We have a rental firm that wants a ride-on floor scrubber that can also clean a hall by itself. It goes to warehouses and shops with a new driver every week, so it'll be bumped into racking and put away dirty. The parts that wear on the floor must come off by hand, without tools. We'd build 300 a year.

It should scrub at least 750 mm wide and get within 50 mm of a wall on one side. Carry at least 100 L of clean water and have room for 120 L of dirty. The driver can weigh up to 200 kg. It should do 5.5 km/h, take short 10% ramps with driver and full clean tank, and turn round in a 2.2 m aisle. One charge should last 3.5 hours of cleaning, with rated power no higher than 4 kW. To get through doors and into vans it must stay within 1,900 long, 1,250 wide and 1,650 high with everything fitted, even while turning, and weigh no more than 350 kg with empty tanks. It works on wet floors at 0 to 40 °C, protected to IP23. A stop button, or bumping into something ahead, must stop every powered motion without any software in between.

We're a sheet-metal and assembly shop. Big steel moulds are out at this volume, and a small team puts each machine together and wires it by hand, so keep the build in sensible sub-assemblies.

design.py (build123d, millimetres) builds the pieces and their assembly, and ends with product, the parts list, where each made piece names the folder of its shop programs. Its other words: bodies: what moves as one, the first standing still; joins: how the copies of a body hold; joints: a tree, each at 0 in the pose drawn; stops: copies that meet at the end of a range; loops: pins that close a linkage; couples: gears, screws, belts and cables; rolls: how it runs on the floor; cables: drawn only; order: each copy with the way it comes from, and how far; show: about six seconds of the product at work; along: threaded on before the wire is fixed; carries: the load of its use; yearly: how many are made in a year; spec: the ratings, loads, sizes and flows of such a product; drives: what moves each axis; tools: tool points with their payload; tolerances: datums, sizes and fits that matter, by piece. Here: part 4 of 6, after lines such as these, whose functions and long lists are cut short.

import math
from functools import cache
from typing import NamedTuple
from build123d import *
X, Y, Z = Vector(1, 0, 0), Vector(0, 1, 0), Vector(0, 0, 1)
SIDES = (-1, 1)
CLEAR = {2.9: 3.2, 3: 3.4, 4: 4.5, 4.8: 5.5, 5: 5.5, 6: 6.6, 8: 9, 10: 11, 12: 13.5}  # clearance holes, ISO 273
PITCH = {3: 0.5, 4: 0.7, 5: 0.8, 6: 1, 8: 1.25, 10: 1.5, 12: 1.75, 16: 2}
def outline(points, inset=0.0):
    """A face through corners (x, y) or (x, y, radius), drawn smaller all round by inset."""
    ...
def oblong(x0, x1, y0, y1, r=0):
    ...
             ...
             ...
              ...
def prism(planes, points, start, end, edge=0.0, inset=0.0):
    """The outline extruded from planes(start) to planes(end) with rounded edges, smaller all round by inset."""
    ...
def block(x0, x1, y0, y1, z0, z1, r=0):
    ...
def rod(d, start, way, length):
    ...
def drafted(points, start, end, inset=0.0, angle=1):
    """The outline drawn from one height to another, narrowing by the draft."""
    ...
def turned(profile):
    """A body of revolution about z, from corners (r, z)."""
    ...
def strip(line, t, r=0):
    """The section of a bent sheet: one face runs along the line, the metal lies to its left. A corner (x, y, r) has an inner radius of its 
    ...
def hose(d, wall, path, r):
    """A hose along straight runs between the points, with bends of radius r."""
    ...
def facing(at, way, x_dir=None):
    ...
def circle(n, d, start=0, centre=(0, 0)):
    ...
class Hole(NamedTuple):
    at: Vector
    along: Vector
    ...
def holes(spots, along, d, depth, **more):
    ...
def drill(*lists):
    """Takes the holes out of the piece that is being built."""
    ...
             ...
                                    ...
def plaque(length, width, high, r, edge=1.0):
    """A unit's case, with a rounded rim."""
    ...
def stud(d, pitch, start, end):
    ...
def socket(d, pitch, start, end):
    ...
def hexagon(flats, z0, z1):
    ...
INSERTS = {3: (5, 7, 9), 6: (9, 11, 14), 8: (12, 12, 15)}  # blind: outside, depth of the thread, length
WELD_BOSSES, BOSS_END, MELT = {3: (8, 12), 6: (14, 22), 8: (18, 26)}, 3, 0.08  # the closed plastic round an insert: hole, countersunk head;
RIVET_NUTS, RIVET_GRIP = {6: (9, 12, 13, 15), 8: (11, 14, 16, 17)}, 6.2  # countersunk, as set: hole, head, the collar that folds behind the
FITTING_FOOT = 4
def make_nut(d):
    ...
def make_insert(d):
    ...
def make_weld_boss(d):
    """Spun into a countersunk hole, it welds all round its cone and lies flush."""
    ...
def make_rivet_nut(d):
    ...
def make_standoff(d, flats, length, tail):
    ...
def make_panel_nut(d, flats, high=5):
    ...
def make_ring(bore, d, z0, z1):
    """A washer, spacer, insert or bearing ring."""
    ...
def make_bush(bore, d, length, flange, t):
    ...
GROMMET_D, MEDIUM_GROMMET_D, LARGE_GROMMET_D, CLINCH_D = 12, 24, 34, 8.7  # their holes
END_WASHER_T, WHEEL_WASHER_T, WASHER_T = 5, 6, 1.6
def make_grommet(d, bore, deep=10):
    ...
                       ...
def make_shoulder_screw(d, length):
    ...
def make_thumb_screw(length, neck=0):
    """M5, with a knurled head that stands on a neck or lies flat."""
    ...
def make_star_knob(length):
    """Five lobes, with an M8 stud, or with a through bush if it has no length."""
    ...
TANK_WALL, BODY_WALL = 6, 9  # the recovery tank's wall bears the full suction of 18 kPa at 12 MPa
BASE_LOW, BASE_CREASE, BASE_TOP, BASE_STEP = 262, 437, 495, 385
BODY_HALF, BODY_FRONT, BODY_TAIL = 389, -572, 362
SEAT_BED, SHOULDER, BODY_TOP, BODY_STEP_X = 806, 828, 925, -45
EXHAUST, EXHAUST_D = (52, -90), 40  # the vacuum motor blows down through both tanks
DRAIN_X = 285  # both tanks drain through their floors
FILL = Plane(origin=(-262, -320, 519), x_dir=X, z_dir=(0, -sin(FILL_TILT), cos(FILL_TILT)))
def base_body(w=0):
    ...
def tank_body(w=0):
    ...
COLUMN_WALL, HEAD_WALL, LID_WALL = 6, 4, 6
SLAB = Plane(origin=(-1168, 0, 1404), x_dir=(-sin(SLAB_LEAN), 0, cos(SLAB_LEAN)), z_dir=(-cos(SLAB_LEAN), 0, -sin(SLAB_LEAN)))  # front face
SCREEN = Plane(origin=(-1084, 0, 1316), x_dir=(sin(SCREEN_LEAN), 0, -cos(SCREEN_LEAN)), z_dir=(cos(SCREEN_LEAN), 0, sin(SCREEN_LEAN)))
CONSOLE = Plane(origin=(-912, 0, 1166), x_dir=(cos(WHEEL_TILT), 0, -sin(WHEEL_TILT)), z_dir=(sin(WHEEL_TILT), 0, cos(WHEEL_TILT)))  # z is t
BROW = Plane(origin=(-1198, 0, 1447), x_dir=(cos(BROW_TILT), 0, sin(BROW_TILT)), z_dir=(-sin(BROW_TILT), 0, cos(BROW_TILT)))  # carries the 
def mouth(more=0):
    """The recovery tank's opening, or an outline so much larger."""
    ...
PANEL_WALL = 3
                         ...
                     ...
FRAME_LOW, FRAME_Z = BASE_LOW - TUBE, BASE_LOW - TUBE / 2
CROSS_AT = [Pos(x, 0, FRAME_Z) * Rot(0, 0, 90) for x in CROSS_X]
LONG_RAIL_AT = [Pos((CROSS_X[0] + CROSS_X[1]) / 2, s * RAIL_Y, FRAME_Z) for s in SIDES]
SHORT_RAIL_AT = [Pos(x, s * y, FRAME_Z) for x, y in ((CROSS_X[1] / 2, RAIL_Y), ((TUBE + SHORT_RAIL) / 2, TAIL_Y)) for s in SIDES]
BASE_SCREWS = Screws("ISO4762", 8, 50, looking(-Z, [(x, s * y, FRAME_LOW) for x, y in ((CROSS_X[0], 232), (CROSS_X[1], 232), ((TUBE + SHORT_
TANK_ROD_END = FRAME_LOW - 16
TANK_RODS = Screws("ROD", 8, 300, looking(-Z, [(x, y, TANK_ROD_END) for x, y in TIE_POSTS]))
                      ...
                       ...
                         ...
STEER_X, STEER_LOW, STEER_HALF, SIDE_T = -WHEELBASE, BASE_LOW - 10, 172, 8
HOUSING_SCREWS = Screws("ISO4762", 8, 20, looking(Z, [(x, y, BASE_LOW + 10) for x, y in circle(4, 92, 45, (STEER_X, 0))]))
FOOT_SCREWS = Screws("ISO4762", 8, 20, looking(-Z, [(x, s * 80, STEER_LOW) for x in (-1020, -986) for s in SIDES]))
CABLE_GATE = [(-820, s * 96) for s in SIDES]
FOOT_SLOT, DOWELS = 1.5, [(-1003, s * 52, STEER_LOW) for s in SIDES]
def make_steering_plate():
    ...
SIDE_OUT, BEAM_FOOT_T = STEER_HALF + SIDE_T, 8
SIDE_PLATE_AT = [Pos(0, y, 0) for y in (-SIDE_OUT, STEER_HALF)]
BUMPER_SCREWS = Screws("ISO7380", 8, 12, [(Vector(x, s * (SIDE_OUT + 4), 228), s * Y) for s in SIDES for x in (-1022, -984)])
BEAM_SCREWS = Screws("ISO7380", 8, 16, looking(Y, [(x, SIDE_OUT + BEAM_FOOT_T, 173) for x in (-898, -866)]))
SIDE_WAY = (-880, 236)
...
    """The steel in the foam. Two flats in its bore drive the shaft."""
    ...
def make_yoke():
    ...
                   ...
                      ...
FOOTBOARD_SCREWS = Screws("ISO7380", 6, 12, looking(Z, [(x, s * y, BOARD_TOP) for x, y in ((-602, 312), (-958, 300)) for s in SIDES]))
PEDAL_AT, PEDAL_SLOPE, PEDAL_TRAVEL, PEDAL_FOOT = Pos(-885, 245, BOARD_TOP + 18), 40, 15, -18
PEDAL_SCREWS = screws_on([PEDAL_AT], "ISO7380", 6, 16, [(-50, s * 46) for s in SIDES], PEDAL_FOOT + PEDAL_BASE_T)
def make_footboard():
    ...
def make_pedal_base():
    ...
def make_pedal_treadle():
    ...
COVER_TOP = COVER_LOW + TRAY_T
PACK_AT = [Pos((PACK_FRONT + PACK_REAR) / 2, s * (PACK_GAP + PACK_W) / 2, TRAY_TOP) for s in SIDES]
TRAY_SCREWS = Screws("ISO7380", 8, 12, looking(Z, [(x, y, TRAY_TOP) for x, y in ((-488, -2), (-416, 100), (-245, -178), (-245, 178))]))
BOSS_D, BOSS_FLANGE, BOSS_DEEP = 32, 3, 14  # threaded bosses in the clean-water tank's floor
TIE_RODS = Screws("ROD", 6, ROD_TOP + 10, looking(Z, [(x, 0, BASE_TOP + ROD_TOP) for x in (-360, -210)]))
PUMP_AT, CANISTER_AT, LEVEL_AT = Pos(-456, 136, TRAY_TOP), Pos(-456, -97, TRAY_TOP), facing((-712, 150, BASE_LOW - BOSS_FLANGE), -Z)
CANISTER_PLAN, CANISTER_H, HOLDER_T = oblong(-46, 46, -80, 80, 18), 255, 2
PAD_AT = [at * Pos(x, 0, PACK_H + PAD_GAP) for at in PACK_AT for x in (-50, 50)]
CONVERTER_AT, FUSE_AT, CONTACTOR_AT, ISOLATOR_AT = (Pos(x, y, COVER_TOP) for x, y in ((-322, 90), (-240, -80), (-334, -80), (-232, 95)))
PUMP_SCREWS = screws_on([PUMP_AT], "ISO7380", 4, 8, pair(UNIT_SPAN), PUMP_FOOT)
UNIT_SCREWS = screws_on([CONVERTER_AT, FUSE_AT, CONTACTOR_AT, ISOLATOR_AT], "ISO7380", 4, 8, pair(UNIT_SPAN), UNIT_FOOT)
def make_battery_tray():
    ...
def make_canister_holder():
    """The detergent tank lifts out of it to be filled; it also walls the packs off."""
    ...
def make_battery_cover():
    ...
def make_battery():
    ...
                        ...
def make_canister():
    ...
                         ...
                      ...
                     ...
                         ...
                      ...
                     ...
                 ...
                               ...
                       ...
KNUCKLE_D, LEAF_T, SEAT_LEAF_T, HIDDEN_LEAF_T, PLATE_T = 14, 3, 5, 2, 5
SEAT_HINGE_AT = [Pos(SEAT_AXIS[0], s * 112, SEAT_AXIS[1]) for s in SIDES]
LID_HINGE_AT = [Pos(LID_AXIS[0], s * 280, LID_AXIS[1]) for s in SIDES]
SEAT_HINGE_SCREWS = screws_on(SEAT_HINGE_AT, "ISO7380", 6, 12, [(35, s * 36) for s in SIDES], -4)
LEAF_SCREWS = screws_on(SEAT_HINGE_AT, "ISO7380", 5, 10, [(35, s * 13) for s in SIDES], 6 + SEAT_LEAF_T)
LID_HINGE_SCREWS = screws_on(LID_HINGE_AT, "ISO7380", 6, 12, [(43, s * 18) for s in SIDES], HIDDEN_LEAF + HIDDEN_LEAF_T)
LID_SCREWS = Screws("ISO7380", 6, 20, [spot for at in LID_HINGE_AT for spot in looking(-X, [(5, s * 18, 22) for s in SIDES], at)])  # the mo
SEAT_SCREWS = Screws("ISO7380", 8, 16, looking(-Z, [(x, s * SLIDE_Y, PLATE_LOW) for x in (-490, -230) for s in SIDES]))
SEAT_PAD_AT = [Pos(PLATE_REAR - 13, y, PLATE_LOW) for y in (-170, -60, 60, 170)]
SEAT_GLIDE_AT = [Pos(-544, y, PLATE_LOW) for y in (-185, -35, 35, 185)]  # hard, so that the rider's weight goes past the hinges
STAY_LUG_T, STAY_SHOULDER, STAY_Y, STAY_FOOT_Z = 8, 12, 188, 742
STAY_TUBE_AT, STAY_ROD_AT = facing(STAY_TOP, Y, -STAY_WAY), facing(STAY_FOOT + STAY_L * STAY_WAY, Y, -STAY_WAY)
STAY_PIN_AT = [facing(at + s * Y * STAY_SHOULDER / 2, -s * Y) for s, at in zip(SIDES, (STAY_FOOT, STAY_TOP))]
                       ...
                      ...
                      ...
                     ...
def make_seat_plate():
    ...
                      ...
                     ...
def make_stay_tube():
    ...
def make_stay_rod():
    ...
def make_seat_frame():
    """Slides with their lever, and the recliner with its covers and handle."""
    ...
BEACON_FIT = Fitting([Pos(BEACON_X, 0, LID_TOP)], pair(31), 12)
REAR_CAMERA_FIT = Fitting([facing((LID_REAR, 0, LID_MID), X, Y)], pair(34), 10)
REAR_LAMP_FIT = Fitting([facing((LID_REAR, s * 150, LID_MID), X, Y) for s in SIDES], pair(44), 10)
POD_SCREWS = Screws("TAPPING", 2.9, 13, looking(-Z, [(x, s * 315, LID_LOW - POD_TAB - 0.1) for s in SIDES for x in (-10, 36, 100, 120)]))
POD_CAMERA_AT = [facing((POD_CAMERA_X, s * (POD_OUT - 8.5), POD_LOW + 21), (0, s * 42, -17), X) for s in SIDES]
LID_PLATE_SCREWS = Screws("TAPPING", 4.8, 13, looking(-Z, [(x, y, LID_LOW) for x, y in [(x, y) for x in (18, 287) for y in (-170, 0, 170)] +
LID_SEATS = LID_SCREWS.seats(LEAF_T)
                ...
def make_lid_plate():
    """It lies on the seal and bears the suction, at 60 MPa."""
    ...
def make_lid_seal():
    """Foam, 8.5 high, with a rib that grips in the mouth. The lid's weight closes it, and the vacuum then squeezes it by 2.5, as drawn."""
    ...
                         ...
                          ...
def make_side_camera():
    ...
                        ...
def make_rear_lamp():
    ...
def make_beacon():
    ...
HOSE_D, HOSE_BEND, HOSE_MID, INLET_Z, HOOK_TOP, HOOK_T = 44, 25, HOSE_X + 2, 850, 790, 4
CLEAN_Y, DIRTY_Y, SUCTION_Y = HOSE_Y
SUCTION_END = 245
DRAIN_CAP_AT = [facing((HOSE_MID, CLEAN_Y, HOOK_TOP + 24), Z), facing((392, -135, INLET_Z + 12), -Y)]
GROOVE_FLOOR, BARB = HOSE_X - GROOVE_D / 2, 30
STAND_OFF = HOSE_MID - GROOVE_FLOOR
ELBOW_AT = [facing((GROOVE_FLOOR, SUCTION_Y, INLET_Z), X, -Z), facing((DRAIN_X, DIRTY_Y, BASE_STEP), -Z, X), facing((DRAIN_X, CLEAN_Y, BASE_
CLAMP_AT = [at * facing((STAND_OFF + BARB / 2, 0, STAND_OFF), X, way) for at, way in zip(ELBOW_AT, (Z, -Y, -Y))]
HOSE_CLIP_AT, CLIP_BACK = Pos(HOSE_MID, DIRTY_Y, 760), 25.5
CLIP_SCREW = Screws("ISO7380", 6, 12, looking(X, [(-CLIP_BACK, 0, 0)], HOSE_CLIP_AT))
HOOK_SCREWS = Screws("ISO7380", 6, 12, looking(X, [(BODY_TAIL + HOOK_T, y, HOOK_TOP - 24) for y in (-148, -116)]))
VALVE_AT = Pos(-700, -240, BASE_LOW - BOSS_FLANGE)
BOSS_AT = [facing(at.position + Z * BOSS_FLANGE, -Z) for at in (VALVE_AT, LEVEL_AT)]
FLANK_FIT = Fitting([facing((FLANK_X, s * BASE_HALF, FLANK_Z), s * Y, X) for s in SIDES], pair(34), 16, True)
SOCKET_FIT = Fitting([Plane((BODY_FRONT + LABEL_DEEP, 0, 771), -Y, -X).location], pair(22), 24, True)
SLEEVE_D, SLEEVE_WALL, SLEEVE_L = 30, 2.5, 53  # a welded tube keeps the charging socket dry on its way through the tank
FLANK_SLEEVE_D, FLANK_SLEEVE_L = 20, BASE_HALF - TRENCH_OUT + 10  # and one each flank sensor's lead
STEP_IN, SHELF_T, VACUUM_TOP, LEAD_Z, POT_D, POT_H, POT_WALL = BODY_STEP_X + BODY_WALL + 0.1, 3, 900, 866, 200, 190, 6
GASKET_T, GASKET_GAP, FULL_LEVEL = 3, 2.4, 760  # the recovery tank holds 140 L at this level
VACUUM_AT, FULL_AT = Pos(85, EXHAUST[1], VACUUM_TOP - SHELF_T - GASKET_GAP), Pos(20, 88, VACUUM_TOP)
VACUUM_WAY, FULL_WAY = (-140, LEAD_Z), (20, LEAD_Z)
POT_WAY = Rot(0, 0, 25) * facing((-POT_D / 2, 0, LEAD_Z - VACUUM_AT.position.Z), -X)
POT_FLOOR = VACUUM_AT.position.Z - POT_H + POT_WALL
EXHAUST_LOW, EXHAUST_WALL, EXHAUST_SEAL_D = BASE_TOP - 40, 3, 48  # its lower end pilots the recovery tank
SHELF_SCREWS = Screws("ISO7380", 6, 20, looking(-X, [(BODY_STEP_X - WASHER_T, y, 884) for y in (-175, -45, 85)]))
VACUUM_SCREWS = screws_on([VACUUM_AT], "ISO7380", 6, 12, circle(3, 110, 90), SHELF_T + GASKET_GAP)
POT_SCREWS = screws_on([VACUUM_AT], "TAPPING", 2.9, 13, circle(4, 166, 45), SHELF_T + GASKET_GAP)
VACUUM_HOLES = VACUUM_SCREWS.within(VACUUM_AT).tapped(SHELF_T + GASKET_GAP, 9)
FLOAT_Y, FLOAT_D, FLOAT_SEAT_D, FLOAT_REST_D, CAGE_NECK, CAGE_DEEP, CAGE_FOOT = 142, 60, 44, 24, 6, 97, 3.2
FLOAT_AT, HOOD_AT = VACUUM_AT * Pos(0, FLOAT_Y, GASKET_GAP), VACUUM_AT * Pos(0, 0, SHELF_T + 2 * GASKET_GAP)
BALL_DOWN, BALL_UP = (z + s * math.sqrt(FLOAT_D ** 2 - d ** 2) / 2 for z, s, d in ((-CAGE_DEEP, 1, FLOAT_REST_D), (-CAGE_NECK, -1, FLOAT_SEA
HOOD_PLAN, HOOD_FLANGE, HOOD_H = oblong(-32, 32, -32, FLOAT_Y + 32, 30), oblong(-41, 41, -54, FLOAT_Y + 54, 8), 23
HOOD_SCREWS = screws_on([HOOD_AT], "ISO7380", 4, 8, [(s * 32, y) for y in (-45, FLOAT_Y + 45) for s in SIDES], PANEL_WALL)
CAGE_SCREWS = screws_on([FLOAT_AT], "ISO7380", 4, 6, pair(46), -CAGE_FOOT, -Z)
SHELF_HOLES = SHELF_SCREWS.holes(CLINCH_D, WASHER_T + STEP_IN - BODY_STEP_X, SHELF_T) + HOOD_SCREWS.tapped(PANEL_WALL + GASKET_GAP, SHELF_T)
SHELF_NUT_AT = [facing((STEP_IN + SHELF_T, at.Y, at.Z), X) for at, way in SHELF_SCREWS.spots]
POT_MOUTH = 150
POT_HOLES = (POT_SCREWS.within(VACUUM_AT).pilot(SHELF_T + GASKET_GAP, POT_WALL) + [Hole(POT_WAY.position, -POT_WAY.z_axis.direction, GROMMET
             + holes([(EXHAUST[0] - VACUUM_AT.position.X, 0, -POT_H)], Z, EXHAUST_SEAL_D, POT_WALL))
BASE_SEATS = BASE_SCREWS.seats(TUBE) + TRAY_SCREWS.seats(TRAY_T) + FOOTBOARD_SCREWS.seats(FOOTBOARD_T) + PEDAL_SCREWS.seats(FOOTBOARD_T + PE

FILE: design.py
TANK_SEATS = (TANK_RODS.seats(BASE_TOP - TANK_ROD_END) + SEAT_HINGE_SCREWS.seats(LEAF_T) + LID_HINGE_SCREWS.seats(HIDDEN_LEAF_T) + HOOK_SCREWS.seats(HOOK_T) + CLIP_SCREW.seats(STAND_OFF - CLIP_BACK)
              + SOCKET_FIT.screws.seats(FITTING_FOOT))
BASE_HOLES = ([Hole(at.position, -at.z_axis.direction, FLANK_SLEEVE_D, FLANK_SLEEVE_L) for at in FLANK_FIT.places] + [Hole(FILL.origin, -FILL.z_dir, 50, TANK_WALL)] + holes([(DRAIN_X, CLEAN_Y, BASE_LOW)], Z, HOSE_D, TANK_WALL)
              + holes([at.position for at in BOSS_AT], Z, BOSS_D, TANK_WALL) + sunk_holes(BASE_SEATS, WELD_BOSSES, TANK_WALL))
TANK_HOLES = (SHELF_SCREWS.clear(BODY_WALL, WASHER_T) + holes([SOCKET_FIT.places[0].position], X, SLEEVE_D, SLEEVE_L) + holes([(BODY_TAIL, SUCTION_Y, INLET_Z)], -X, HOSE_D, 30) + holes([(DRAIN_X, DIRTY_Y, BASE_STEP)], Z, HOSE_D, BODY_WALL)
              + holes([(*EXHAUST, BASE_TOP)], Z, EXHAUST_D, BODY_WALL) + holes([(BODY_STEP_X, *at) for at in (VACUUM_WAY, FULL_WAY)], X, GROMMET_D, BODY_WALL) + sunk_holes(TANK_SEATS, WELD_BOSSES, BODY_WALL))


def make_clean_tank(): return hollow(base_body, TANK_WALL, BASE_HOLES)
def make_recovery_tank(): return hollow(tank_body, BODY_WALL, TANK_HOLES, prism(flat, mouth(), BODY_TOP - BODY_WALL - 2, BODY_TOP + 2))
def make_fill_neck(): return turned([(23, -6), (24.9, -6), (24.9, 0), (41, 0), (41, 4), (36, 4), (36, 30), (32, 30), (32, 6), (23, 3)])


def make_fill_cap():
    with BuildPart() as p:
        add(turned([(36, 8), (44, 8), (44, 36, 4), (34, 36), (33, 34.5), (0, 34.5), (0, 30), (36, 30)]))
        add([rod(5, (x, y, 7), Z, 24) for x, y in circle(24, 90)], mode=Mode.SUBTRACT)
    return p.part


def make_water_valve():
    """Stop cock, strainer and solenoid in one body."""
    with BuildPart() as p:
        add([rod(20, (0, 0, 16), -Z, 38), hexagon(27, -8, 0), block(-17, 17, -20, 70, -50, -20, 6), rod(44, (0, -20, -35), -Y, 46), rod(30, (17, 54, -35), X, 30), rod(12, (0, 70, -35), Y, 22)])
        add([rod(12, (0, 0, 16), -Z, 54), rod(8, (0, 0, -35), Y, 92)], mode=Mode.SUBTRACT)
    return p.part


def make_flank_sonar():
    with BuildPart() as p:
        add([plaque(86, 38, 5, 14), *(Pos(x, 0, 5) * turned([(0, 0), (11, 0), (11, 4), (8.5, 4), (8.5, 3), (0, 3)]) for x, y in pair(16))])
        drill(FLANK_FIT.own_holes())
    return p.part


def make_charge_socket():
    with BuildPart() as p:
        add([plaque(52, 26, FITTING_FOOT, 6), rod(SOCKET_FIT.lead, (0, 0, 0), -Z, 58), turned([(0, 1), (15, 1), (15, 13, 3), (0, 13)]), block(-3, 3, -12, 12, 13, 18)])
        drill(holes([(x, y, 0) for x, y in SOCKET_FIT.spots], Z, CLEAR[3], FITTING_FOOT))
    return p.part


def make_socket_sleeve(): return make_ring(SLEEVE_D - 2 * SLEEVE_WALL, SLEEVE_D, -SLEEVE_L, 0)
def make_flank_sleeve(): return make_ring(FLANK_FIT.lead, FLANK_SLEEVE_D, -FLANK_SLEEVE_L, 0)


def make_hose_elbow():
    corner = Vector(0, 0, STAND_OFF)
    with BuildPart() as p:
        add([rod(HOSE_D - 0.1, -Z * TANK_WALL, Z, TANK_WALL + STAND_OFF), rod(HOSE_D - 2, corner, X, STAND_OFF), rod(HOSE_D - 5, corner, X, STAND_OFF + BARB), Pos(corner) * Solid.make_sphere(HOSE_D / 2 + 1)])
        add([rod(HOSE_D - 6, -Z * TANK_WALL, Z, TANK_WALL + STAND_OFF), rod(HOSE_D - 10, corner, X, STAND_OFF + BARB), Pos(corner) * Solid.make_sphere(HOSE_D / 2 - 2)], mode=Mode.SUBTRACT)
    return p.part


def make_hose_clamp():
    with BuildPart() as p:
        add([make_ring(HOSE_D - 0.5, HOSE_D + 1.5, -6, 6), block(HOSE_D / 2 + 0.2, HOSE_D / 2 + 8, -9, 9, -7, 7, 2)])
    return p.part


def make_hose_clip():
    """The drain hose snaps in from the rear."""
    with BuildPart() as p:
        add([make_ring(HOSE_D - 0.5, 2 * CLIP_BACK, -10, 10), block(-STAND_OFF, -HOSE_D / 2, -7, 7, -10, 10)])
        add([block(0, 40, -20, 20, -11, 11), rod(11, (-CLIP_BACK, 0, 0), X, 10)], mode=Mode.SUBTRACT)
        drill(CLIP_SCREW.within(HOSE_CLIP_AT).clear(STAND_OFF - CLIP_BACK))
    return p.part


def make_suction_hose(): return make_ring(HOSE_D - 6, HOSE_D, SUCTION_END, INLET_Z - STAND_OFF)
def make_dirty_drain_hose(): return hose(HOSE_D, 3, [(DRAIN_X + STAND_OFF, DIRTY_Y, BASE_STEP - STAND_OFF), (HOSE_MID, DIRTY_Y, BASE_STEP - STAND_OFF), (HOSE_MID, DIRTY_Y, 780), (392, DIRTY_Y - 15, INLET_Z + 12), DRAIN_CAP_AT[1].position], HOSE_BEND)
def make_clean_drain_hose(): return hose(HOSE_D, 3, [(DRAIN_X + STAND_OFF, CLEAN_Y, BASE_LOW - STAND_OFF), (HOSE_MID, CLEAN_Y, BASE_LOW - STAND_OFF), DRAIN_CAP_AT[0].position], 29)
def make_drain_cap(): return turned([(0, 0), (HOSE_D / 2 - 0.6, 0), (HOSE_D / 2 - 0.6, -22), (HOSE_D / 2, -24), (26, -24), (26, 12, 4), (0, 12)])


def make_hose_hook():
    with BuildPart() as p:
        add(prism(side, strip([(BODY_TAIL + 18, HOOK_TOP), (BODY_TAIL, HOOK_TOP), (BODY_TAIL, HOOK_TOP - 36)], HOOK_T, HOOK_T), -160, -104))
        add(prism(flat, [(BODY_TAIL + 10, -104), (406, -104, 20), (406, CLEAN_Y - 34, 20), (BODY_TAIL + 10, CLEAN_Y - 34, 3)], HOOK_TOP - HOOK_T, HOOK_TOP))
        drill(holes([(HOSE_MID, CLEAN_Y, HOOK_TOP)], -Z, HOSE_D + 1, HOOK_T), HOOK_SCREWS.clear(HOOK_T))
    return p.part


def make_filter_basket():
    plan = oblong(215, 325, SUCTION_Y - 65, SUCTION_Y + 65, 16)
    with BuildPart() as p:
        add([prism(flat, plan, 770, 895), rod(HOSE_D - 5.92, (320, SUCTION_Y, INLET_Z), X, 38)])
        add([prism(flat, outline(plan, 1.5), 771.5, 900), rod(HOSE_D - 9, (300, SUCTION_Y, INLET_Z), X, 60)], mode=Mode.SUBTRACT)
        add([block(225, 315, y - 2, y + 2, 760, 780) for y in range(SUCTION_Y - 50, SUCTION_Y + 51, 10)], mode=Mode.SUBTRACT)
    return p.part


def make_vacuum_shelf():
    with BuildPart() as p:
        add(prism(side, strip([(190, VACUUM_TOP), (STEP_IN, VACUUM_TOP), (STEP_IN, 842)], SHELF_T, 3), -196, 110))
        drill(holes([VACUUM_AT.position + Z * GASKET_GAP], Z, 52, SHELF_T), holes([FLOAT_AT.position], Z, FLOAT_SEAT_D, SHELF_T), holes([FULL_AT.position], -Z, 16.5, SHELF_T),
              holes([(STEP_IN, *at) for at in (VACUUM_WAY, FULL_WAY)], X, GROMMET_D + 1, SHELF_T), VACUUM_SCREWS.clear(SHELF_T), POT_SCREWS.clear(SHELF_T), SHELF_HOLES)
    return p.part


def make_vacuum_gasket():
    """It seals motor and cover to the shelf, squeezed by a fifth."""
    with BuildPart() as p:
        add(make_ring(52, POT_D - 16, GASKET_GAP - GASKET_T, GASKET_GAP))
        drill(VACUUM_SCREWS.within(VACUUM_AT).clear(GASKET_T, SHELF_T), POT_SCREWS.within(VACUUM_AT).clear(GASKET_T, SHELF_T))
    return p.part


def make_vacuum_motor():
    """Its inlet looks up through the shelf into the hood; it blows into its cover, which empties down the exhaust pipe."""
    with BuildPart() as p:
        add(turned([(20, 5), (25, 5), (25, 0), (72, 0, 6), (72, -78, 6), (48, -84), (48, -160, 8), (0, -160), (0, -30), (20, -30)]))
        drill(VACUUM_HOLES)
    return p.part


@cache
def pot_body(w=0): return prism(flat, oblong(-POT_D / 2, POT_D / 2, -POT_D / 2, POT_D / 2, POT_D / 2), -POT_H, 0, 10, w)
def make_vacuum_cover(): return hollow(pot_body, POT_WALL, POT_HOLES, rod(POT_MOUTH, (0, 0, 1), -Z, 7))
def make_exhaust_pipe(): return make_ring(EXHAUST_D - 2 * EXHAUST_WALL, EXHAUST_D, 0, round(POT_FLOOR - EXHAUST_LOW - 1))


def hood_body(w=0):
    body = drafted(HOOD_PLAN, 0, HOOD_H - w, w, 3)
    return body.fillet(8 - w, body.edges().group_by(Axis.Z)[-1])


def make_vacuum_hood():
    with BuildPart() as p:
        add([hood_body(), drafted(HOOD_FLANGE, 0, PANEL_WALL)])
        add(hood_body(PANEL_WALL), mode=Mode.SUBTRACT)
        drill(HOOD_SCREWS.within(HOOD_AT).clear(PANEL_WALL))
    return p.part


def make_hood_gasket():
    with BuildPart() as p:
        add(prism(flat, HOOD_FLANGE, -GASKET_GAP, GASKET_T - GASKET_GAP))
        add(prism(flat, outline(HOOD_PLAN, PANEL_WALL), -GASKET_T, GASKET_T), mode=Mode.SUBTRACT)
        drill(HOOD_SCREWS.within(HOOD_AT).clear(GASKET_T, PANEL_WALL))
    return p.part


def make_float_cage():
    """A stainless screen covers its windows."""
    seat, rest, r = FLOAT_SEAT_D / 2, FLOAT_REST_D / 2, FLOAT_D / 2 + 1
    with BuildPart() as p:
        add(turned([(seat, 0), (r + 4, 0), (r + 4, -CAGE_DEEP - 3, 3), (rest, -CAGE_DEEP - 3), (rest, -CAGE_DEEP), (r, -CAGE_DEEP), (r, -CAGE_NECK), (seat, -CAGE_NECK)]))
        add([block(s * r, s * 52, -9, 9, -CAGE_FOOT, 0) for s in SIDES])
        add([Rot(0, 0, a) * prism(front, oblong(-17, 17, 8 - CAGE_DEEP, -CAGE_NECK - 4, 5), -50, 50) for a in (45, 135)], mode=Mode.SUBTRACT)
        drill(CAGE_SCREWS.within(FLOAT_AT).clear(CAGE_FOOT))
    return p.part


def make_float_ball():
    with BuildPart() as p:
        Sphere(FLOAT_D / 2)
    return p.part


# ---------------------------------------------------------------- assembly

WELDED_IN, RIVETED_IN = {"Clean tank": BASE_SEATS, "Recovery tank": TANK_SEATS}, {"Lid": LID_SEATS, "Upper column": COLUMN_SEATS}
SEATS = {name: [(moulding, at) for moulding, seats in hosts.items() for size, at in seats if size == d] for name, hosts, d in (
    ("Large boss", WELDED_IN, 8), ("Small boss", WELDED_IN, 6), ("Sensor boss", WELDED_IN, 3), ("Large rivet nut", RIVETED_IN, 8), ("Small rivet nut", RIVETED_IN, 6))}
SEAT_AT = {name: [at for moulding, at in seats] for name, seats in SEATS.items()}
WHEEL_BEARING_AT = [at * Pos(0, 0, FRONT_HUB - 14) for at in FRONT_AT]
END_ROLLER_AT = [Pos(x, y, CARRIER_LOW) for x, y in END_ROLLERS]
KNOB_AT = [Pos(x, y, CARRIER_TOP) for x, y in KNOBS] + [Pos(x, y, CARRIER_LOW + CASTOR_ARM_T) for x, y in CASTOR_FEET]
FLANK_SCREWS, SOCKET_SCREWS, SCREEN_SCREWS, CAMERA_SCREWS, SIM_SCREWS = (fit.screws for fit in (FLANK_FIT, SOCKET_FIT, SCREEN_FIT, CAMERA_FIT, SIM_FIT))
LID_UNIT_SCREWS = BEACON_FIT.screws._replace(spots=BEACON_FIT.screws.spots + REAR_CAMERA_FIT.screws.spots + REAR_LAMP_FIT.screws.spots)
GROMMET_AT = [*(facing((SIDE_WAY[0], s * SIDE_OUT, SIDE_WAY[1]), s * Y) for s in SIDES), facing(COLUMN_WAY, Y), facing((BODY_STEP_X, *VACUUM_WAY), -X), VACUUM_AT * POT_WAY,
              CONSOLE.location * Pos(*BUTTON_WAY, WHEEL_PLATE_T)]
SMALL_GROMMET_AT = [facing((BODY_STEP_X, *FULL_WAY), -X)]
MEDIUM_GROMMET_AT = [facing((WEB_X, 0, NOSE_WAY), -X), SLAB.location * Pos(*BRACKET_WAY, HEAD_BRACKET_T)]
LARGE_GROMMET_AT = [*(facing((x, y, STEER_LOW), -Z) for x, y in CABLE_GATE), facing((*NECK_WAY, CAP_LOW), -Z)]
HERE = Location()

if __name__ == "__main__":
    cross_member, long_rail, short_rail, side_plate, axle_cheek = make_cross_member(), make_long_rail(), make_short_rail(), make_side_plate(), make_axle_cheek()
    sonar_plate, low_sonar, motor_controller, axle_gusset = make_sonar_plate(), make_low_sonar(), make_motor_controller(), make_axle_gusset()
    traction_motor, traction_shaft, rear_rim, rear_tyre, hub_cap = make_traction_motor(), make_traction_shaft(), make_rear_rim(), make_rear_tyre(), make_hub_cap()
    taper_cup, taper_cone, fork_leg, axle_cap = make_taper_cup(), make_taper_cone(), make_fork_leg(), make_axle_cap()
    lift_bracket, lift_arm, lift_pin, lift_spacer, e_clip, actuator, actuator_rod = make_lift_bracket(), make_lift_arm(), make_lift_pin(), make_lift_spacer(), make_e_clip(), make_actuator(), make_actuator_rod()
    skirt_wall, skirt_top, side_strip_brush, deck_ear, skirt_ear = make_skirt_wall(), make_skirt_top(), make_side_strip_brush(), make_deck_ear(), make_skirt_ear()
    brush_motor, brush_shaft, brush_hub, disc_brush, brush_plate, nozzle = make_brush_motor(), make_brush_shaft(), make_brush_hub(), make_disc_brush(), make_brush_plate(), make_nozzle()
    castor_arm, castor_stem, castor_fork, castor_wheel = make_castor_arm(), make_castor_stem(), make_castor_fork(), make_castor_wheel()
    panel_post, nose_sonar, lamp_pod, turn_lamp, button, battery, flank_sonar = make_panel_post(), make_nose_sonar(), make_lamp_pod(), make_turn_lamp(), make_button(), make_battery(), make_flank_sonar()
    seat_hinge, seat_leaf, lid_hinge, lid_leaf = make_seat_hinge(), make_seat_leaf(), make_lid_hinge(), make_lid_leaf()
    side_camera, rear_lamp, drain_cap, hose_elbow, hose_clamp = make_side_camera(), make_rear_lamp(), make_drain_cap(), make_hose_elbow(), make_hose_clamp()
    skirt_handle, release_sleeve, release_pin, battery_pad, clinch_nut = make_skirt_handle(), make_release_sleeve(), make_release_pin(), make_battery_pad(), make_clinch_nut()
    large_washer, end_washer, antenna, flank_sleeve = make_ring(6.4, 18, 0, WASHER_T), make_ring(10.5, 32, 0, END_WASHER_T), make_antenna(), make_flank_sleeve()
    assembly = Compound(children=[
        *[at * cross_member for at in CROSS_AT],  # Cross member
        *[at * long_rail for at in LONG_RAIL_AT],  # Long rail
        *[at * short_rail for at in SHORT_RAIL_AT],  # Short rail
        HERE * make_steering_plate(),  # Steering plate-1
        *[at * side_plate for at in SIDE_PLATE_AT],  # Side plate
        *[at * axle_cheek for at in CHEEK_AT],  # Axle cheek
        *[at * axle_gusset for at in GUSSET_AT],  # Axle gusset
        HERE * make_beam_stay(),  # Beam stay-1
        HERE * make_swing_lug(),  # Swing lug-1
        *[at * sonar_plate for at in LOW_SONAR_AT],  # Sonar plate
        *[at * low_sonar for at in LOW_SONAR_AT],  # Low sonar
        *[at * LOW_SONAR_SCREWS.part for at in LOW_SONAR_SCREWS.places()],  # Sonar screw
        HERE * make_axle_cover(),  # Axle cover-1
        *[at * BOX_SCREWS.part for at in BOX_SCREWS.places()],  # Axle cover screw
        *[at * motor_controller for at in CONTROLLER_AT],  # Motor controller
        *[at * CONTROLLER_SCREWS.part for at in CONTROLLER_SCREWS.places()],  # Controller screw
        *[at * traction_motor for at in DRIVE_AT],  # Traction motor
        *[at * traction_shaft for at in DRIVE_AT],  # Traction shaft
        *[at * DRIVE_SCREWS.part for at in DRIVE_SCREWS.places()],  # Drive screw
        *[at * rear_rim for at in DRIVE_AT],  # Rear rim
        *[at * rear_tyre for at in DRIVE_AT],  # Rear tyre
        *[at * make_ring(13, 40, 0, WHEEL_WASHER_T) for at in WHEEL_SCREWS.places(WHEEL_WASHER_T)],  # Wheel washer
        *[at * WHEEL_SCREWS.part for at in WHEEL_SCREWS.places()],  # Wheel screw
        *[at * hub_cap for at in DRIVE_AT],  # Hub cap
        STEER_AT * make_bearing_housing(),  # Bearing housing-1
        *[at * HOUSING_SCREWS.part for at in HOUSING_SCREWS.places()],  # Housing screw
        *[at * taper_cup for at in TAPER_AT],  # Taper cup
        *[at * taper_cone for at in TAPER_AT],  # Taper cone
        STEER_AT * make_cone_spacer(),  # Cone spacer-1
        STEER_AT * Pos(0, 0, STEER_LOW + 1) * make_shaft_seal(),  # Spindle seal-1
        GEAR_AT * make_spindle(),  # Spindle-1
        GEAR_AT * make_key(),  # Spindle key-1
        GEAR_AT * make_steering_gear(),  # Steering gear-1
        GEAR_SCREW.places(END_WASHER_T)[0] * end_washer,  # Gear washer-1
        GEAR_SCREW.places()[0] * GEAR_SCREW.part,  # Gear screw-1
        PINION_AT * make_steering_motor(),  # Steering motor-1
        PINION_AT * make_steering_motor_shaft(),  # Steering motor shaft-1
        *[at * STEER_MOTOR_SCREWS.part for at in STEER_MOTOR_SCREWS.places()],  # Steering motor screw
        PINION_AT * make_steering_pinion(),  # Steering pinion-1
        PINION_SCREW.places(WASHER_T)[0] * large_washer,  # Pinion washer-1
        PINION_SCREW.places()[0] * PINION_SCREW.part,  # Pinion screw-1
        STEER_AT * make_fork_crown(),  # Fork crown-1
        *[at * fork_leg for at in LEG_AT],  # Fork leg
        *[at * axle_cap for at in FRONT_AT],  # Axle cap
        *[at * CAP_SCREWS.part for at in CAP_SCREWS.places()],  # Cap screw
        FRONT_AT[1] * make_front_axle(),  # Front axle-1
        *[at * AXLE_SCREWS.part for at in AXLE_SCREWS.places()],  # Axle screw
        *[at * make_ring(20, 28.6, 0, 14) for at in WHEEL_BEARING_AT],  # Wheel bearing inner ring
        *[at * make_ring(28.7, 47, 0, 14) for at in WHEEL_BEARING_AT],  # Wheel bearing outer ring
        FRONT_AT[1] * make_bearing_spacer(),  # Bearing spacer-1
        FRONT_AT[1] * make_front_rim(),  # Front rim-1
        FRONT_AT[1] * make_front_tyre(),  # Front tyre-1
        HERE * make_bumper_plate(),  # Bumper plate-1
        HERE * make_bumper_rail(),  # Bumper rail-1
        HERE * make_safety_edge(),  # Safety edge-1
        *[at * BUMPER_SCREWS.part for at in BUMPER_SCREWS.places()],  # Bumper screw
        HERE * make_guard_beam(),  # Guard beam-1
        HERE * make_beam_foot(),  # Beam foot-1
        *[at * BEAM_SCREWS.part for at in BEAM_SCREWS.places()],  # Beam screw
        HERE * make_beam_pad(),  # Beam pad-1
        *[at * BEAM_STAY_SCREWS.part for at in BEAM_STAY_SCREWS.places()],  # Beam stay screw
        Pos(*BALL, (BEAM_LOW + BEAM_TOP) / 2) * make_ball_roller(),  # Ball roller-1
        Pos(*BALL, BEAM_LOW + BEAM_T) * make_shoulder_screw(12, 100),  # Ball roller screw-1
        facing((*BALL, BEAM_LOW), -Z) * make_nut(10),  # Ball roller nut-1
        *[at * lift_bracket for at in BRACKET_AT],  # Lift bracket
        *[at * lift_arm for at in ARM_AT],  # Lift arm
        *[at * make_bush(PIN_D, ARM_BUSH_D, ARM_BUSH_L, 20, 1) for at in ARM_BUSH_AT],  # Arm bush
        *[at * lift_pin for at in PIN_AT],  # Lift pin
        *[at * e_clip for at in CLIP_AT],  # Pin clip
        *[at * lift_spacer for at in SPACER_AT],  # Lift spacer
        *[lift.actuator(lift.fixed(1)) * actuator for lift in LIFTS],  # Actuator
        *[lift.actuator(lift.moving()) * actuator_rod for lift in LIFTS],  # Actuator rod
        HERE * make_deck_plate(),  # Deck plate-1
        APRON_AT * make_front_skirt(),  # Front skirt-1
        APRON_AT * make_front_strip_brush(),  # Front strip brush-1
        *[at * make_thumb_screw(APRON_SCREWS.length) for at in APRON_SCREWS.places()],  # Front skirt screw
        *[at * skirt_wall for at in SKIRT_AT],  # Skirt wall
        *[at * skirt_top for at in SKIRT_AT],  # Skirt top
        *[at * skirt_handle for at in HANDLE_AT],  # Skirt handle
        *[at * side_strip_brush for at in SKIRT_AT],  # Side strip brush
        *[at * make_thumb_screw(SKIRT_SCREWS.length) for at in SKIRT_SCREWS.places()],  # Skirt screw
        *[at * deck_ear for at in DECK_EAR_AT],  # Deck ear
        *[at * skirt_ear for at in SKIRT_EAR_AT],  # Skirt ear
        *[at * make_shoulder_screw(8, 6) for at in FLIP_SCREW_AT],  # Skirt pivot
        GUARD_ROLLER_AT * make_roller(76, 10, 25),  # Guard roller-1
        GUARD_ROLLER_AT * make_shoulder_screw(10, 25),  # Guard roller screw-1
        GUARD_ROLLER_AT * facing((0, 0, -3), -Z) * make_nut(8),  # Guard roller nut-1
        *[at * brush_motor for at in BRUSH_AT],  # Brush motor
        *[at * brush_shaft for at in BRUSH_AT],  # Brush shaft

        *[at * BRUSH_SCREWS.part for at in BRUSH_SCREWS.places()],  # Brush motor screw
        *[at * brush_hub for at in BRUSH_AT],  # Brush hub
        *[at * end_washer for at in HUB_SCREWS.places(END_WASHER_T)],  # Hub washer
        *[at * HUB_SCREWS.part for at in HUB_SCREWS.places()],  # Hub screw
        *[at * make_ring(0, 10.08, 0, 24) for at in LUG_AT],  # Drive lug
        *[at * make_ring(0, MAGNET_D, 0, MAGNET_T) for at in MAGNET_AT],  # Brush magnet
        *[at * disc_brush for at in BRUSH_AT],  # Disc brush
        *[at * brush_plate for at in BRUSH_AT],  # Brush plate
        *[Pos(x, y, DECK_TOP) * nozzle for x, y in NOZZLES],  # Nozzle
        *[at * release_sleeve for at in RELEASE_AT],  # Release sleeve
        *[at * release_pin for at in RELEASE_AT],  # Release pin
        HERE * make_swing_block(),  # Swing block-1
        *[at * make_bush(20, 23, 21.5, 30, 1.5) for at in SWING_BUSH_AT],  # Swing bush
        facing((SWING_X, 0, LUG_LOW), -Z) * make_shoulder_screw(20, 100),  # Swing pivot-1
        HERE * make_carrier_plate(),  # Carrier plate-1
        ROLL_AT * make_roll_lug(),  # Roll lug-1
        ROLL_AT * Pos(0, 0, 16) * make_roll_eye(),  # Roll eye-1
        ROLL_AT * make_shoulder_screw(PIN_D, 16),  # Roll pivot-1
        HERE * make_squeegee_top(),  # Squeegee top-1
        HERE * make_front_rib(),  # Front rib-1
        HERE * make_rear_rib(),  # Rear rib-1
        Pos(PORT_X, 0, CARRIER_LOW) * make_suction_stub(),  # Suction stub-1
        HERE * make_front_blade(),  # Front blade-1
        HERE * make_rear_blade(),  # Rear blade-1
        HERE * make_front_strap(),  # Front strap-1
        HERE * make_rear_strap(),  # Rear strap-1
        *[at * make_thumb_screw(FRONT_BLADE_SCREWS.length, 7.5) for at in FRONT_BLADE_SCREWS.places()],  # Front blade screw
        *[at * make_thumb_screw(REAR_BLADE_SCREWS.length, 7.5) for at in REAR_BLADE_SCREWS.places()],  # Rear blade screw
        *[at * make_star_knob(16) for at in KNOB_AT],  # Star knob
        *[at * castor_arm for at in CASTOR_ARM_AT],  # Castor arm
        *[at * castor_stem for at in CASTOR_AT],  # Castor stem
        *[at * Pos(0, 0, CASTOR_SEAT - 4) * make_panel_nut(8, 13, 4) for at in CASTOR_AT],  # Castor nut
        *[at * castor_fork for at in CASTOR_AT],  # Castor fork
        *[at * castor_wheel for at in CASTOR_WHEEL_AT],  # Castor wheel
        *[at * Pos(0, 0, CASTOR_SEAT + CASTOR_ARM_T) * make_star_knob(0) for at in CASTOR_AT],  # Castor knob
        *[at * make_roller(86, 8, 30) for at in END_ROLLER_AT],  # End roller
        *[at * make_shoulder_screw(8, 30) for at in END_ROLLER_AT],  # End roller screw
        HERE * make_column_frame(),  # Column frame-1
        HERE * make_column_foot(),  # Column foot-1
        HERE * make_motor_shelf(),  # Motor shelf-1
        HERE * make_column_cap(),  # Column cap-1
        *[at * FOOT_SCREWS.part for at in FOOT_SCREWS.places()],  # Foot screw
        *[Pos(at) * make_ring(0, 6, 0, 20) for at in DOWELS],  # Foot dowel
        RELAY_AT * make_safety_relay(),  # Safety relay-1
        *[at * RELAY_SCREWS.part for at in RELAY_SCREWS.places()],  # Relay screw
        COMPUTER_AT * make_computer(),  # Computer-1
        *[at * COMPUTER_SCREWS.part for at in COMPUTER_SCREWS.places()],  # Computer screw
        BOARD_AT * make_control_board(),  # Control board-1
        *[at * make_standoff(3, 5.5, BOARD_LIFT, 6) for at in BOARD_SCREWS.places(BOARD_T + BOARD_LIFT)],  # Board standoff
        *[at * BOARD_SCREWS.part for at in BOARD_SCREWS.places()],  # Board screw
        SCANNER_AT * make_scanner(),  # Scanner-1
        *[at * SCANNER_SCREWS.part for at in SCANNER_SCREWS.places()],  # Scanner screw
        HERE * make_nose_panel(),  # Nose panel-1
        *[at * panel_post for at in [facing((WEB_X, y, z), -X) for y, z in POSTS]],  # Panel post
        *[at * POST_SCREWS.part for at in POST_SCREWS.places()],  # Post screw
        HERE * make_headlight(),  # Headlight-1
        *[at * nose_sonar for at in NOSE_SONAR_AT],  # Nose sonar
        INFRARED_AT * make_infrared_sensor(),  # Infrared sensor-1
        HERE * make_back_panel(),  # Back panel-1
        *[at * make_standoff(5, 8, PILLAR, 10) for at in BACK_SCREWS.places(PILLAR + PANEL_WALL)],  # Panel pillar
        *[at * make_nut(5) for at in PILLAR_NUT_AT],  # Pillar nut
        *[at * BACK_SCREWS.part for at in BACK_SCREWS.places()],  # Back panel screw
        Pos(0, 0, 0.1) * make_collar(),  # Collar-1
        *[at * lamp_pod for at in LAMP_POD_AT],  # Lamp pod
        *[at * turn_lamp for at in LAMP_AT],  # Turn lamp
        HERE * make_upper_column(),  # Upper column-1
        *[at * NECK_SCREWS.part for at in NECK_SCREWS.places()],  # Neck screw
        *[at * SLAB_SCREWS.part for at in SLAB_SCREWS.places()],  # Slab screw
        SLAB.location * make_head_bracket(),  # Head bracket-1
        *[at * HEAD_BRACKET_SCREWS.part for at in HEAD_BRACKET_SCREWS.places()],  # Head bracket screw
        SPEAKER_AT * make_speaker(),  # Speaker-1
        *[at * SPEAKER_SCREWS.part for at in SPEAKER_SCREWS.places()],  # Speaker screw
        HERE * make_head(),  # Head-1
        *[at * HEAD_SCREWS.part for at in HEAD_SCREWS.places()],  # Head screw
        *[at * antenna for at in ANTENNA_SCREWS.places(HEAD_WALL + 0.1)],  # Antenna
        *[at * ANTENNA_SCREWS.part for at in ANTENNA_SCREWS.places()],  # Antenna screw
        BROW.location * make_lidar(),  # Lidar-1
        BROW.location * Pos(0, 0, -HEAD_WALL - 5.1) * make_panel_nut(LIDAR_D, 46),  # Lidar nut-1
        SCREEN.location * make_screen(),  # Screen-1
        *[at * SCREEN_SCREWS.part for at in SCREEN_SCREWS.places()],  # Screen screw
        CAMERA_FIT.places[0] * make_depth_camera(),  # Depth camera-1
        *[at * CAMERA_SCREWS.part for at in CAMERA_SCREWS.places()],  # Camera screw
        SIM_FIT.places[0] * make_sim_holder(),  # SIM holder-1
        *[at * SIM_SCREWS.part for at in SIM_SCREWS.places()],  # SIM holder screw
        STOP_AT * make_stop_button(),  # Stop button-1
        STOP_AT * Pos(0, 0, -WHEEL_PLATE_T - 5) * make_panel_nut(22, 26),  # Stop button nut-1
        CONSOLE.location * make_wheel_plate(),  # Wheel plate-1
        *[at * WHEEL_PLATE_SCREWS.part for at in WHEEL_PLATE_SCREWS.places()],  # Wheel plate screw
        CONSOLE.location * make_console(),  # Console-1
        *[at * CONSOLE_SCREWS.part for at in CONSOLE_SCREWS.places()],  # Console screw
        CONSOLE.location * make_feedback_motor(),  # Feedback motor-1
        CONSOLE.location * make_feedback_shaft(),  # Feedback shaft-1
        *[at * FEEDBACK_SCREWS.part for at in FEEDBACK_SCREWS.places()],  # Feedback motor screw
        CONSOLE.location * make_yoke_armature(),  # Yoke armature-1
        CONSOLE.location * make_yoke(),  # Yoke-1
        YOKE_SCREW.places(YOKE_WASHER_T)[0] * make_ring(8.4, 28, 0, YOKE_WASHER_T),  # Yoke washer-1
        YOKE_SCREW.places()[0] * YOKE_SCREW.part,  # Yoke screw-1
        CONSOLE.location * Pos(0, 0, YOKE_TOP) * make_yoke_plug(),  # Yoke plug-1
        *[CONSOLE.location * Pos(u, y, SPOKE_TOP) * button for u, y in BUTTONS],  # Button
        HERE * make_clean_tank(),  # Clean tank-1
        *[at * make_weld_boss(8) for at in SEAT_AT["Large boss"]],  # Large boss
        *[at * make_insert(8) for at in SEAT_AT["Large boss"]],  # Large insert
        *[at * make_weld_boss(6) for at in SEAT_AT["Small boss"]],  # Small boss
        *[at * make_insert(6) for at in SEAT_AT["Small boss"]],  # Small insert
        *[at * make_weld_boss(3) for at in SEAT_AT["Sensor boss"]],  # Sensor boss
        *[at * make_insert(3) for at in SEAT_AT["Sensor boss"]],  # Sensor insert
        *[at * make_rivet_nut(8) for at in SEAT_AT["Large rivet nut"]],  # Large rivet nut
        *[at * make_rivet_nut(6) for at in SEAT_AT["Small rivet nut"]],  # Small rivet nut
        *[at * BASE_SCREWS.part for at in BASE_SCREWS.places()],  # Tank screw
        FILL.location * make_fill_neck(),  # Fill neck-1
        FILL.location * make_fill_cap(),  # Fill cap-1
        VALVE_AT * make_water_valve(),  # Water valve-1
        BOSS_AT[0] * make_tank_boss(20),  # Valve boss-1
        BOSS_AT[1] * make_tank_boss(16),  # Switch boss-1
        LEVEL_AT * make_level_switch(70),  # Empty switch-1
        FULL_AT * make_level_switch(VACUUM_TOP - FULL_LEVEL + 13),  # Full switch-1
        FULL_AT * Pos(0, 0, -8) * make_panel_nut(16, 20),  # Full switch nut-1
        *[at * flank_sonar for at in FLANK_FIT.places],  # Flank sonar
        *[at * flank_sleeve for at in FLANK_FIT.places],  # Flank sleeve
        *[at * FLANK_SCREWS.part for at in FLANK_SCREWS.places()],  # Flank sonar screw
        HERE * make_footboard(),  # Footboard-1
        *[at * FOOTBOARD_SCREWS.part for at in FOOTBOARD_SCREWS.places()],  # Footboard screw
        PEDAL_AT * make_pedal_base(),  # Pedal base-1
        PEDAL_AT * make_pedal_treadle(),  # Pedal treadle-1
        *[at * PEDAL_SCREWS.part for at in PEDAL_SCREWS.places()],  # Pedal screw
        HERE * make_recovery_tank(),  # Recovery tank-1
        *[at * make_ring(0, 8, -TANK_RODS.length, 0) for at in TANK_RODS.places()],  # Tank rod
        *[at * make_nut(8) for at in TANK_RODS.places(FRAME_LOW - TANK_ROD_END)],  # Tank nut
        SOCKET_FIT.places[0] * make_socket_sleeve(),  # Socket sleeve-1
        SOCKET_FIT.places[0] * make_charge_socket(),  # Charge socket-1
        *[at * SOCKET_SCREWS.part for at in SOCKET_SCREWS.places()],  # Socket screw
        HERE * make_battery_tray(),  # Battery tray-1
        *[at * TRAY_SCREWS.part for at in TRAY_SCREWS.places()],  # Tray screw
        CONTACTOR_AT * make_contactor(),  # Contactor-1
        ISOLATOR_AT * make_isolator(),  # Main switch-1
        *[at * battery for at in PACK_AT],  # Battery
        CANISTER_AT * make_canister(),  # Detergent tank-1
        CANISTER_AT * Pos(0, 0, CANISTER_H) * make_canister_cap(),  # Detergent cap-1
        CANISTER_AT * make_canister_holder(),  # Canister holder-1
        *[at * make_ring(0, 6, -TIE_RODS.length, 0) for at in TIE_RODS.places()],  # Tie rod
        HERE * make_battery_cover(),  # Battery cover-1
        *[at * battery_pad for at in PAD_AT],  # Battery pad
        *[Pos(at.X, at.Y, COVER_TOP) * make_nut(6) for at, way in TIE_RODS.spots],  # Cover nut
        CONVERTER_AT * make_converter(),  # Converter-1
        FUSE_AT * make_fuse_box(),  # Fuse box-1
        PUMP_AT * make_pump(),  # Detergent pump-1
        *[at * PUMP_SCREWS.part for at in PUMP_SCREWS.places()],  # Pump screw
        *[at * UNIT_SCREWS.part for at in UNIT_SCREWS.places()],  # Unit screw
        HERE * make_vacuum_shelf(),  # Vacuum shelf-1
        *[at * large_washer for at in SHELF_SCREWS.places(WASHER_T)],  # Shelf washer
        *[at * clinch_nut for at in SHELF_NUT_AT],  # Shelf nut
        *[at * make_grommet(GROMMET_D, 4) for at in SMALL_GROMMET_AT],  # Small grommet
        *[at * make_grommet(GROMMET_D, 6, 13) for at in GROMMET_AT],  # Grommet
        *[at * make_grommet(MEDIUM_GROMMET_D, 20) for at in MEDIUM_GROMMET_AT],  # Medium grommet
        *[at * make_grommet(LARGE_GROMMET_D, 30) for at in LARGE_GROMMET_AT],  # Large grommet
        VACUUM_AT * make_vacuum_gasket(),  # Vacuum gasket-1
        *[at * SHELF_SCREWS.part for at in SHELF_SCREWS.places()],  # Shelf screw
        VACUUM_AT * make_vacuum_motor(),  # Vacuum motor-1
        *[at * VACUUM_SCREWS.part for at in VACUUM_SCREWS.places()],  # Vacuum motor screw
        VACUUM_AT * make_vacuum_cover(),  # Vacuum cover-1
        *[at * POT_SCREWS.part for at in POT_SCREWS.places()],  # Vacuum cover screw
        Pos(*EXHAUST, EXHAUST_LOW) * make_exhaust_pipe(),  # Exhaust pipe-1
        Pos(*EXHAUST, POT_FLOOR) * make_grommet(EXHAUST_SEAL_D, EXHAUST_D - 1.5),  # Exhaust seal-1
        HOOD_AT * make_vacuum_hood(),  # Vacuum hood-1
        HOOD_AT * make_hood_gasket(),  # Hood gasket-1
        *[at * HOOD_SCREWS.part for at in HOOD_SCREWS.places()],  # Hood screw
        FLOAT_AT * make_float_cage(),  # Float cage-1
        FLOAT_AT * Pos(0, 0, BALL_DOWN) * make_float_ball(),  # Float ball-1
        *[at * CAGE_SCREWS.part for at in CAGE_SCREWS.places()],  # Cage screw
        *[at * hose_elbow for at in ELBOW_AT],  # Hose elbow
        *[at * hose_clamp for at in CLAMP_AT],  # Hose clamp
        HOSE_CLIP_AT * make_hose_clip(),  # Hose clip-1
        CLIP_SCREW.places()[0] * CLIP_SCREW.part,  # Clip screw-1
        Pos(HOSE_MID, SUCTION_Y, 0) * make_suction_hose(),  # Suction hose-1
        HERE * make_filter_basket(),  # Filter basket-1
        HERE * make_dirty_drain_hose(),  # Recovery drain hose-1
        HERE * make_clean_drain_hose(),  # Clean drain hose-1
        *[at * drain_cap for at in DRAIN_CAP_AT],  # Drain cap
        HERE * make_hose_hook(),  # Hose hook-1
        *[at * HOOK_SCREWS.part for at in HOOK_SCREWS.places()],  # Hook screw
        HERE * make_lid_seal(),  # Lid seal-1
        HERE * make_lid(),  # Lid-1
        HERE * make_lid_plate(),  # Lid plate-1
        *[at * LID_PLATE_SCREWS.part for at in LID_PLATE_SCREWS.places()],  # Lid plate screw
        *[at * lid_hinge for at in LID_HINGE_AT],  # Lid hinge
        *[at * lid_leaf for at in LID_HINGE_AT],  # Lid hinge leaf
        *[at * LID_HINGE_SCREWS.part for at in LID_HINGE_SCREWS.places()],  # Lid hinge screw
        *[at * LID_SCREWS.part for at in LID_SCREWS.places()],  # Lid screw
        HERE * make_left_lid_pod(),  # Left lid pod-1
        HERE * make_right_lid_pod(),  # Right lid pod-1
        *[at * POD_SCREWS.part for at in POD_SCREWS.places()],  # Pod screw
        *[at * side_camera for at in POD_CAMERA_AT],  # Side camera
        BEACON_FIT.places[0] * make_beacon(),  # Beacon-1
        REAR_CAMERA_FIT.places[0] * make_rear_camera(),  # Rear camera-1
        *[at * rear_lamp for at in REAR_LAMP_FIT.places],  # Rear lamp
        *[at * LID_UNIT_SCREWS.part for at in LID_UNIT_SCREWS.places()],  # Lid unit screw
        HERE * make_seat_plate(),  # Seat plate-1
        HERE * make_stay_post(),  # Stay post-1
        HERE * make_stay_lug(),  # Stay lug-1
        STAY_TUBE_AT * make_stay_tube(),  # Stay tube-1
        STAY_ROD_AT * make_stay_rod(),  # Stay rod-1
        *[at * make_shoulder_screw(8, STAY_SHOULDER) for at in STAY_PIN_AT],  # Stay pivot
        *[at * make_ring(0, 20, -8, 0) for at in SEAT_PAD_AT],  # Seat pad
        *[at * make_ring(0, 20, -8, 0) for at in SEAT_GLIDE_AT],  # Seat glide
        *[at * seat_hinge for at in SEAT_HINGE_AT],  # Seat hinge
        *[at * seat_leaf for at in SEAT_HINGE_AT],  # Seat hinge leaf
        *[at * SEAT_HINGE_SCREWS.part for at in SEAT_HINGE_SCREWS.places()],  # Seat hinge screw
        *[at * LEAF_SCREWS.part for at in LEAF_SCREWS.places()],  # Leaf screw
        HERE * make_seat_frame(),  # Seat frame-1
        HERE * make_seat_cushion(),  # Seat cushion-1
        HERE * make_backrest(),  # Backrest-1
        *[at * SEAT_SCREWS.part for at in SEAT_SCREWS.places()],  # Seat screw
    ])


# ---------------------------------------------------------------- product

STEEL, STRONG_STEEL, STAINLESS, ALUMINIUM = "mild steel S235", "structural steel S355", "stainless steel 304", "aluminium 5052-H32"
BLUE, GREY, BLACK, DARK = "#8ab4f8 plastic", "#555b66 plastic", "black paint", "#24262a plastic"
DECK_GREY, TREAD = "#3c4046 paint", "#8d8d8d rubber"


def made(count, material, finish): return count, {"material": material, "finish": finish}
def standard(count, name, **more): return count, {"bought": name, **more}
def screws(group, finish="blackened steel"): return standard(len(group.spots), group.bought, finish=finish)  # the black ones are zinc-flake coated
def wet_screws(group): return screws(group, "stainless steel")
def thumb_screws(group, kind, grams): return steel(len(group.spots), f"knurled thumb screw M5 x {group.length}, {kind} head 20, stainless", grams, "stainless steel", threads=stud(5, PITCH[5], (0, 0, 0), (0, 0, -group.length)))
def unit(count, name, grams, finish=DARK, material="ABS", **more): return standard(count, name, grams=grams, finish=finish, material=material, **more)
def steel(count, name, grams, finish="zinc steel", **more): return unit(count, name, grams, finish, "steel", **more)
def bore(d, top, deep, way=-1): return socket(d, PITCH[d], (0, 0, top), (0, 0, top + way * deep))
def washer(count, metal="zinc steel"): return steel(count, f"large washer ISO7093 M6, 18 x 1.6, {metal}", 3, metal)
def end_washer(count, size, grams): return steel(count, f"hardened shaft-end washer {size}", grams, "blackened steel")
def boss_name(d): return f"flush spin-weld boss, HDPE, closed, with a moulded-in brass insert M{d}"
def weld_boss(size, d, grams): return unit(len(SEAT_AT[f"{size} boss"]), boss_name(d), grams, GREY, "HDPE")
def insert(size, d, grams): return unit(len(SEAT_AT[f"{size} boss"]), boss_name(d), grams, "brass", "brass", threads=bore(d, 0, INSERTS[d][1]))
def rivet_nut(size, d, grams): return steel(len(SEAT_AT[f"{size} rivet nut"]), f"knurled blind rivet nut M{d}, countersunk head, grip 4.5-6.5, steel", grams, set=True, threads=bore(d, -8, RIVET_NUTS[d][3] - 8))
def standoff(d, length, tail, grams): return steel(4, f"male-female hexagon standoff M{d} x {length} + {tail}, steel", grams, threads=stud(d, PITCH[d], (0, 0, 0), (0, 0, -tail)) + bore(d, length, 2 * d))
def grommet(places, d, clear, deep=10): return unit(len(places), f"push-in cable grommet {d}, bore {clear}, {deep} deep, EPDM", round(d / 8), "black rubber", "rubber EPDM")

def tank_boss(d): return unit(1, f"spin-weld boss M{d} x 1.5, HDPE", 12, GREY, "HDPE", threads=socket(d, 1.5, (0, 0, BOSS_FLANGE), (0, 0, -BOSS_DEEP)))
def level_switch(stem, grams): return unit(1, f"float level switch 24 V 0.5 A, M16 x 1.5 with sealing washer, {stem} stem", grams, "white plastic", "PP", threads=stud(16, 1.5, (0, 0, 0), (0, 0, -16)))
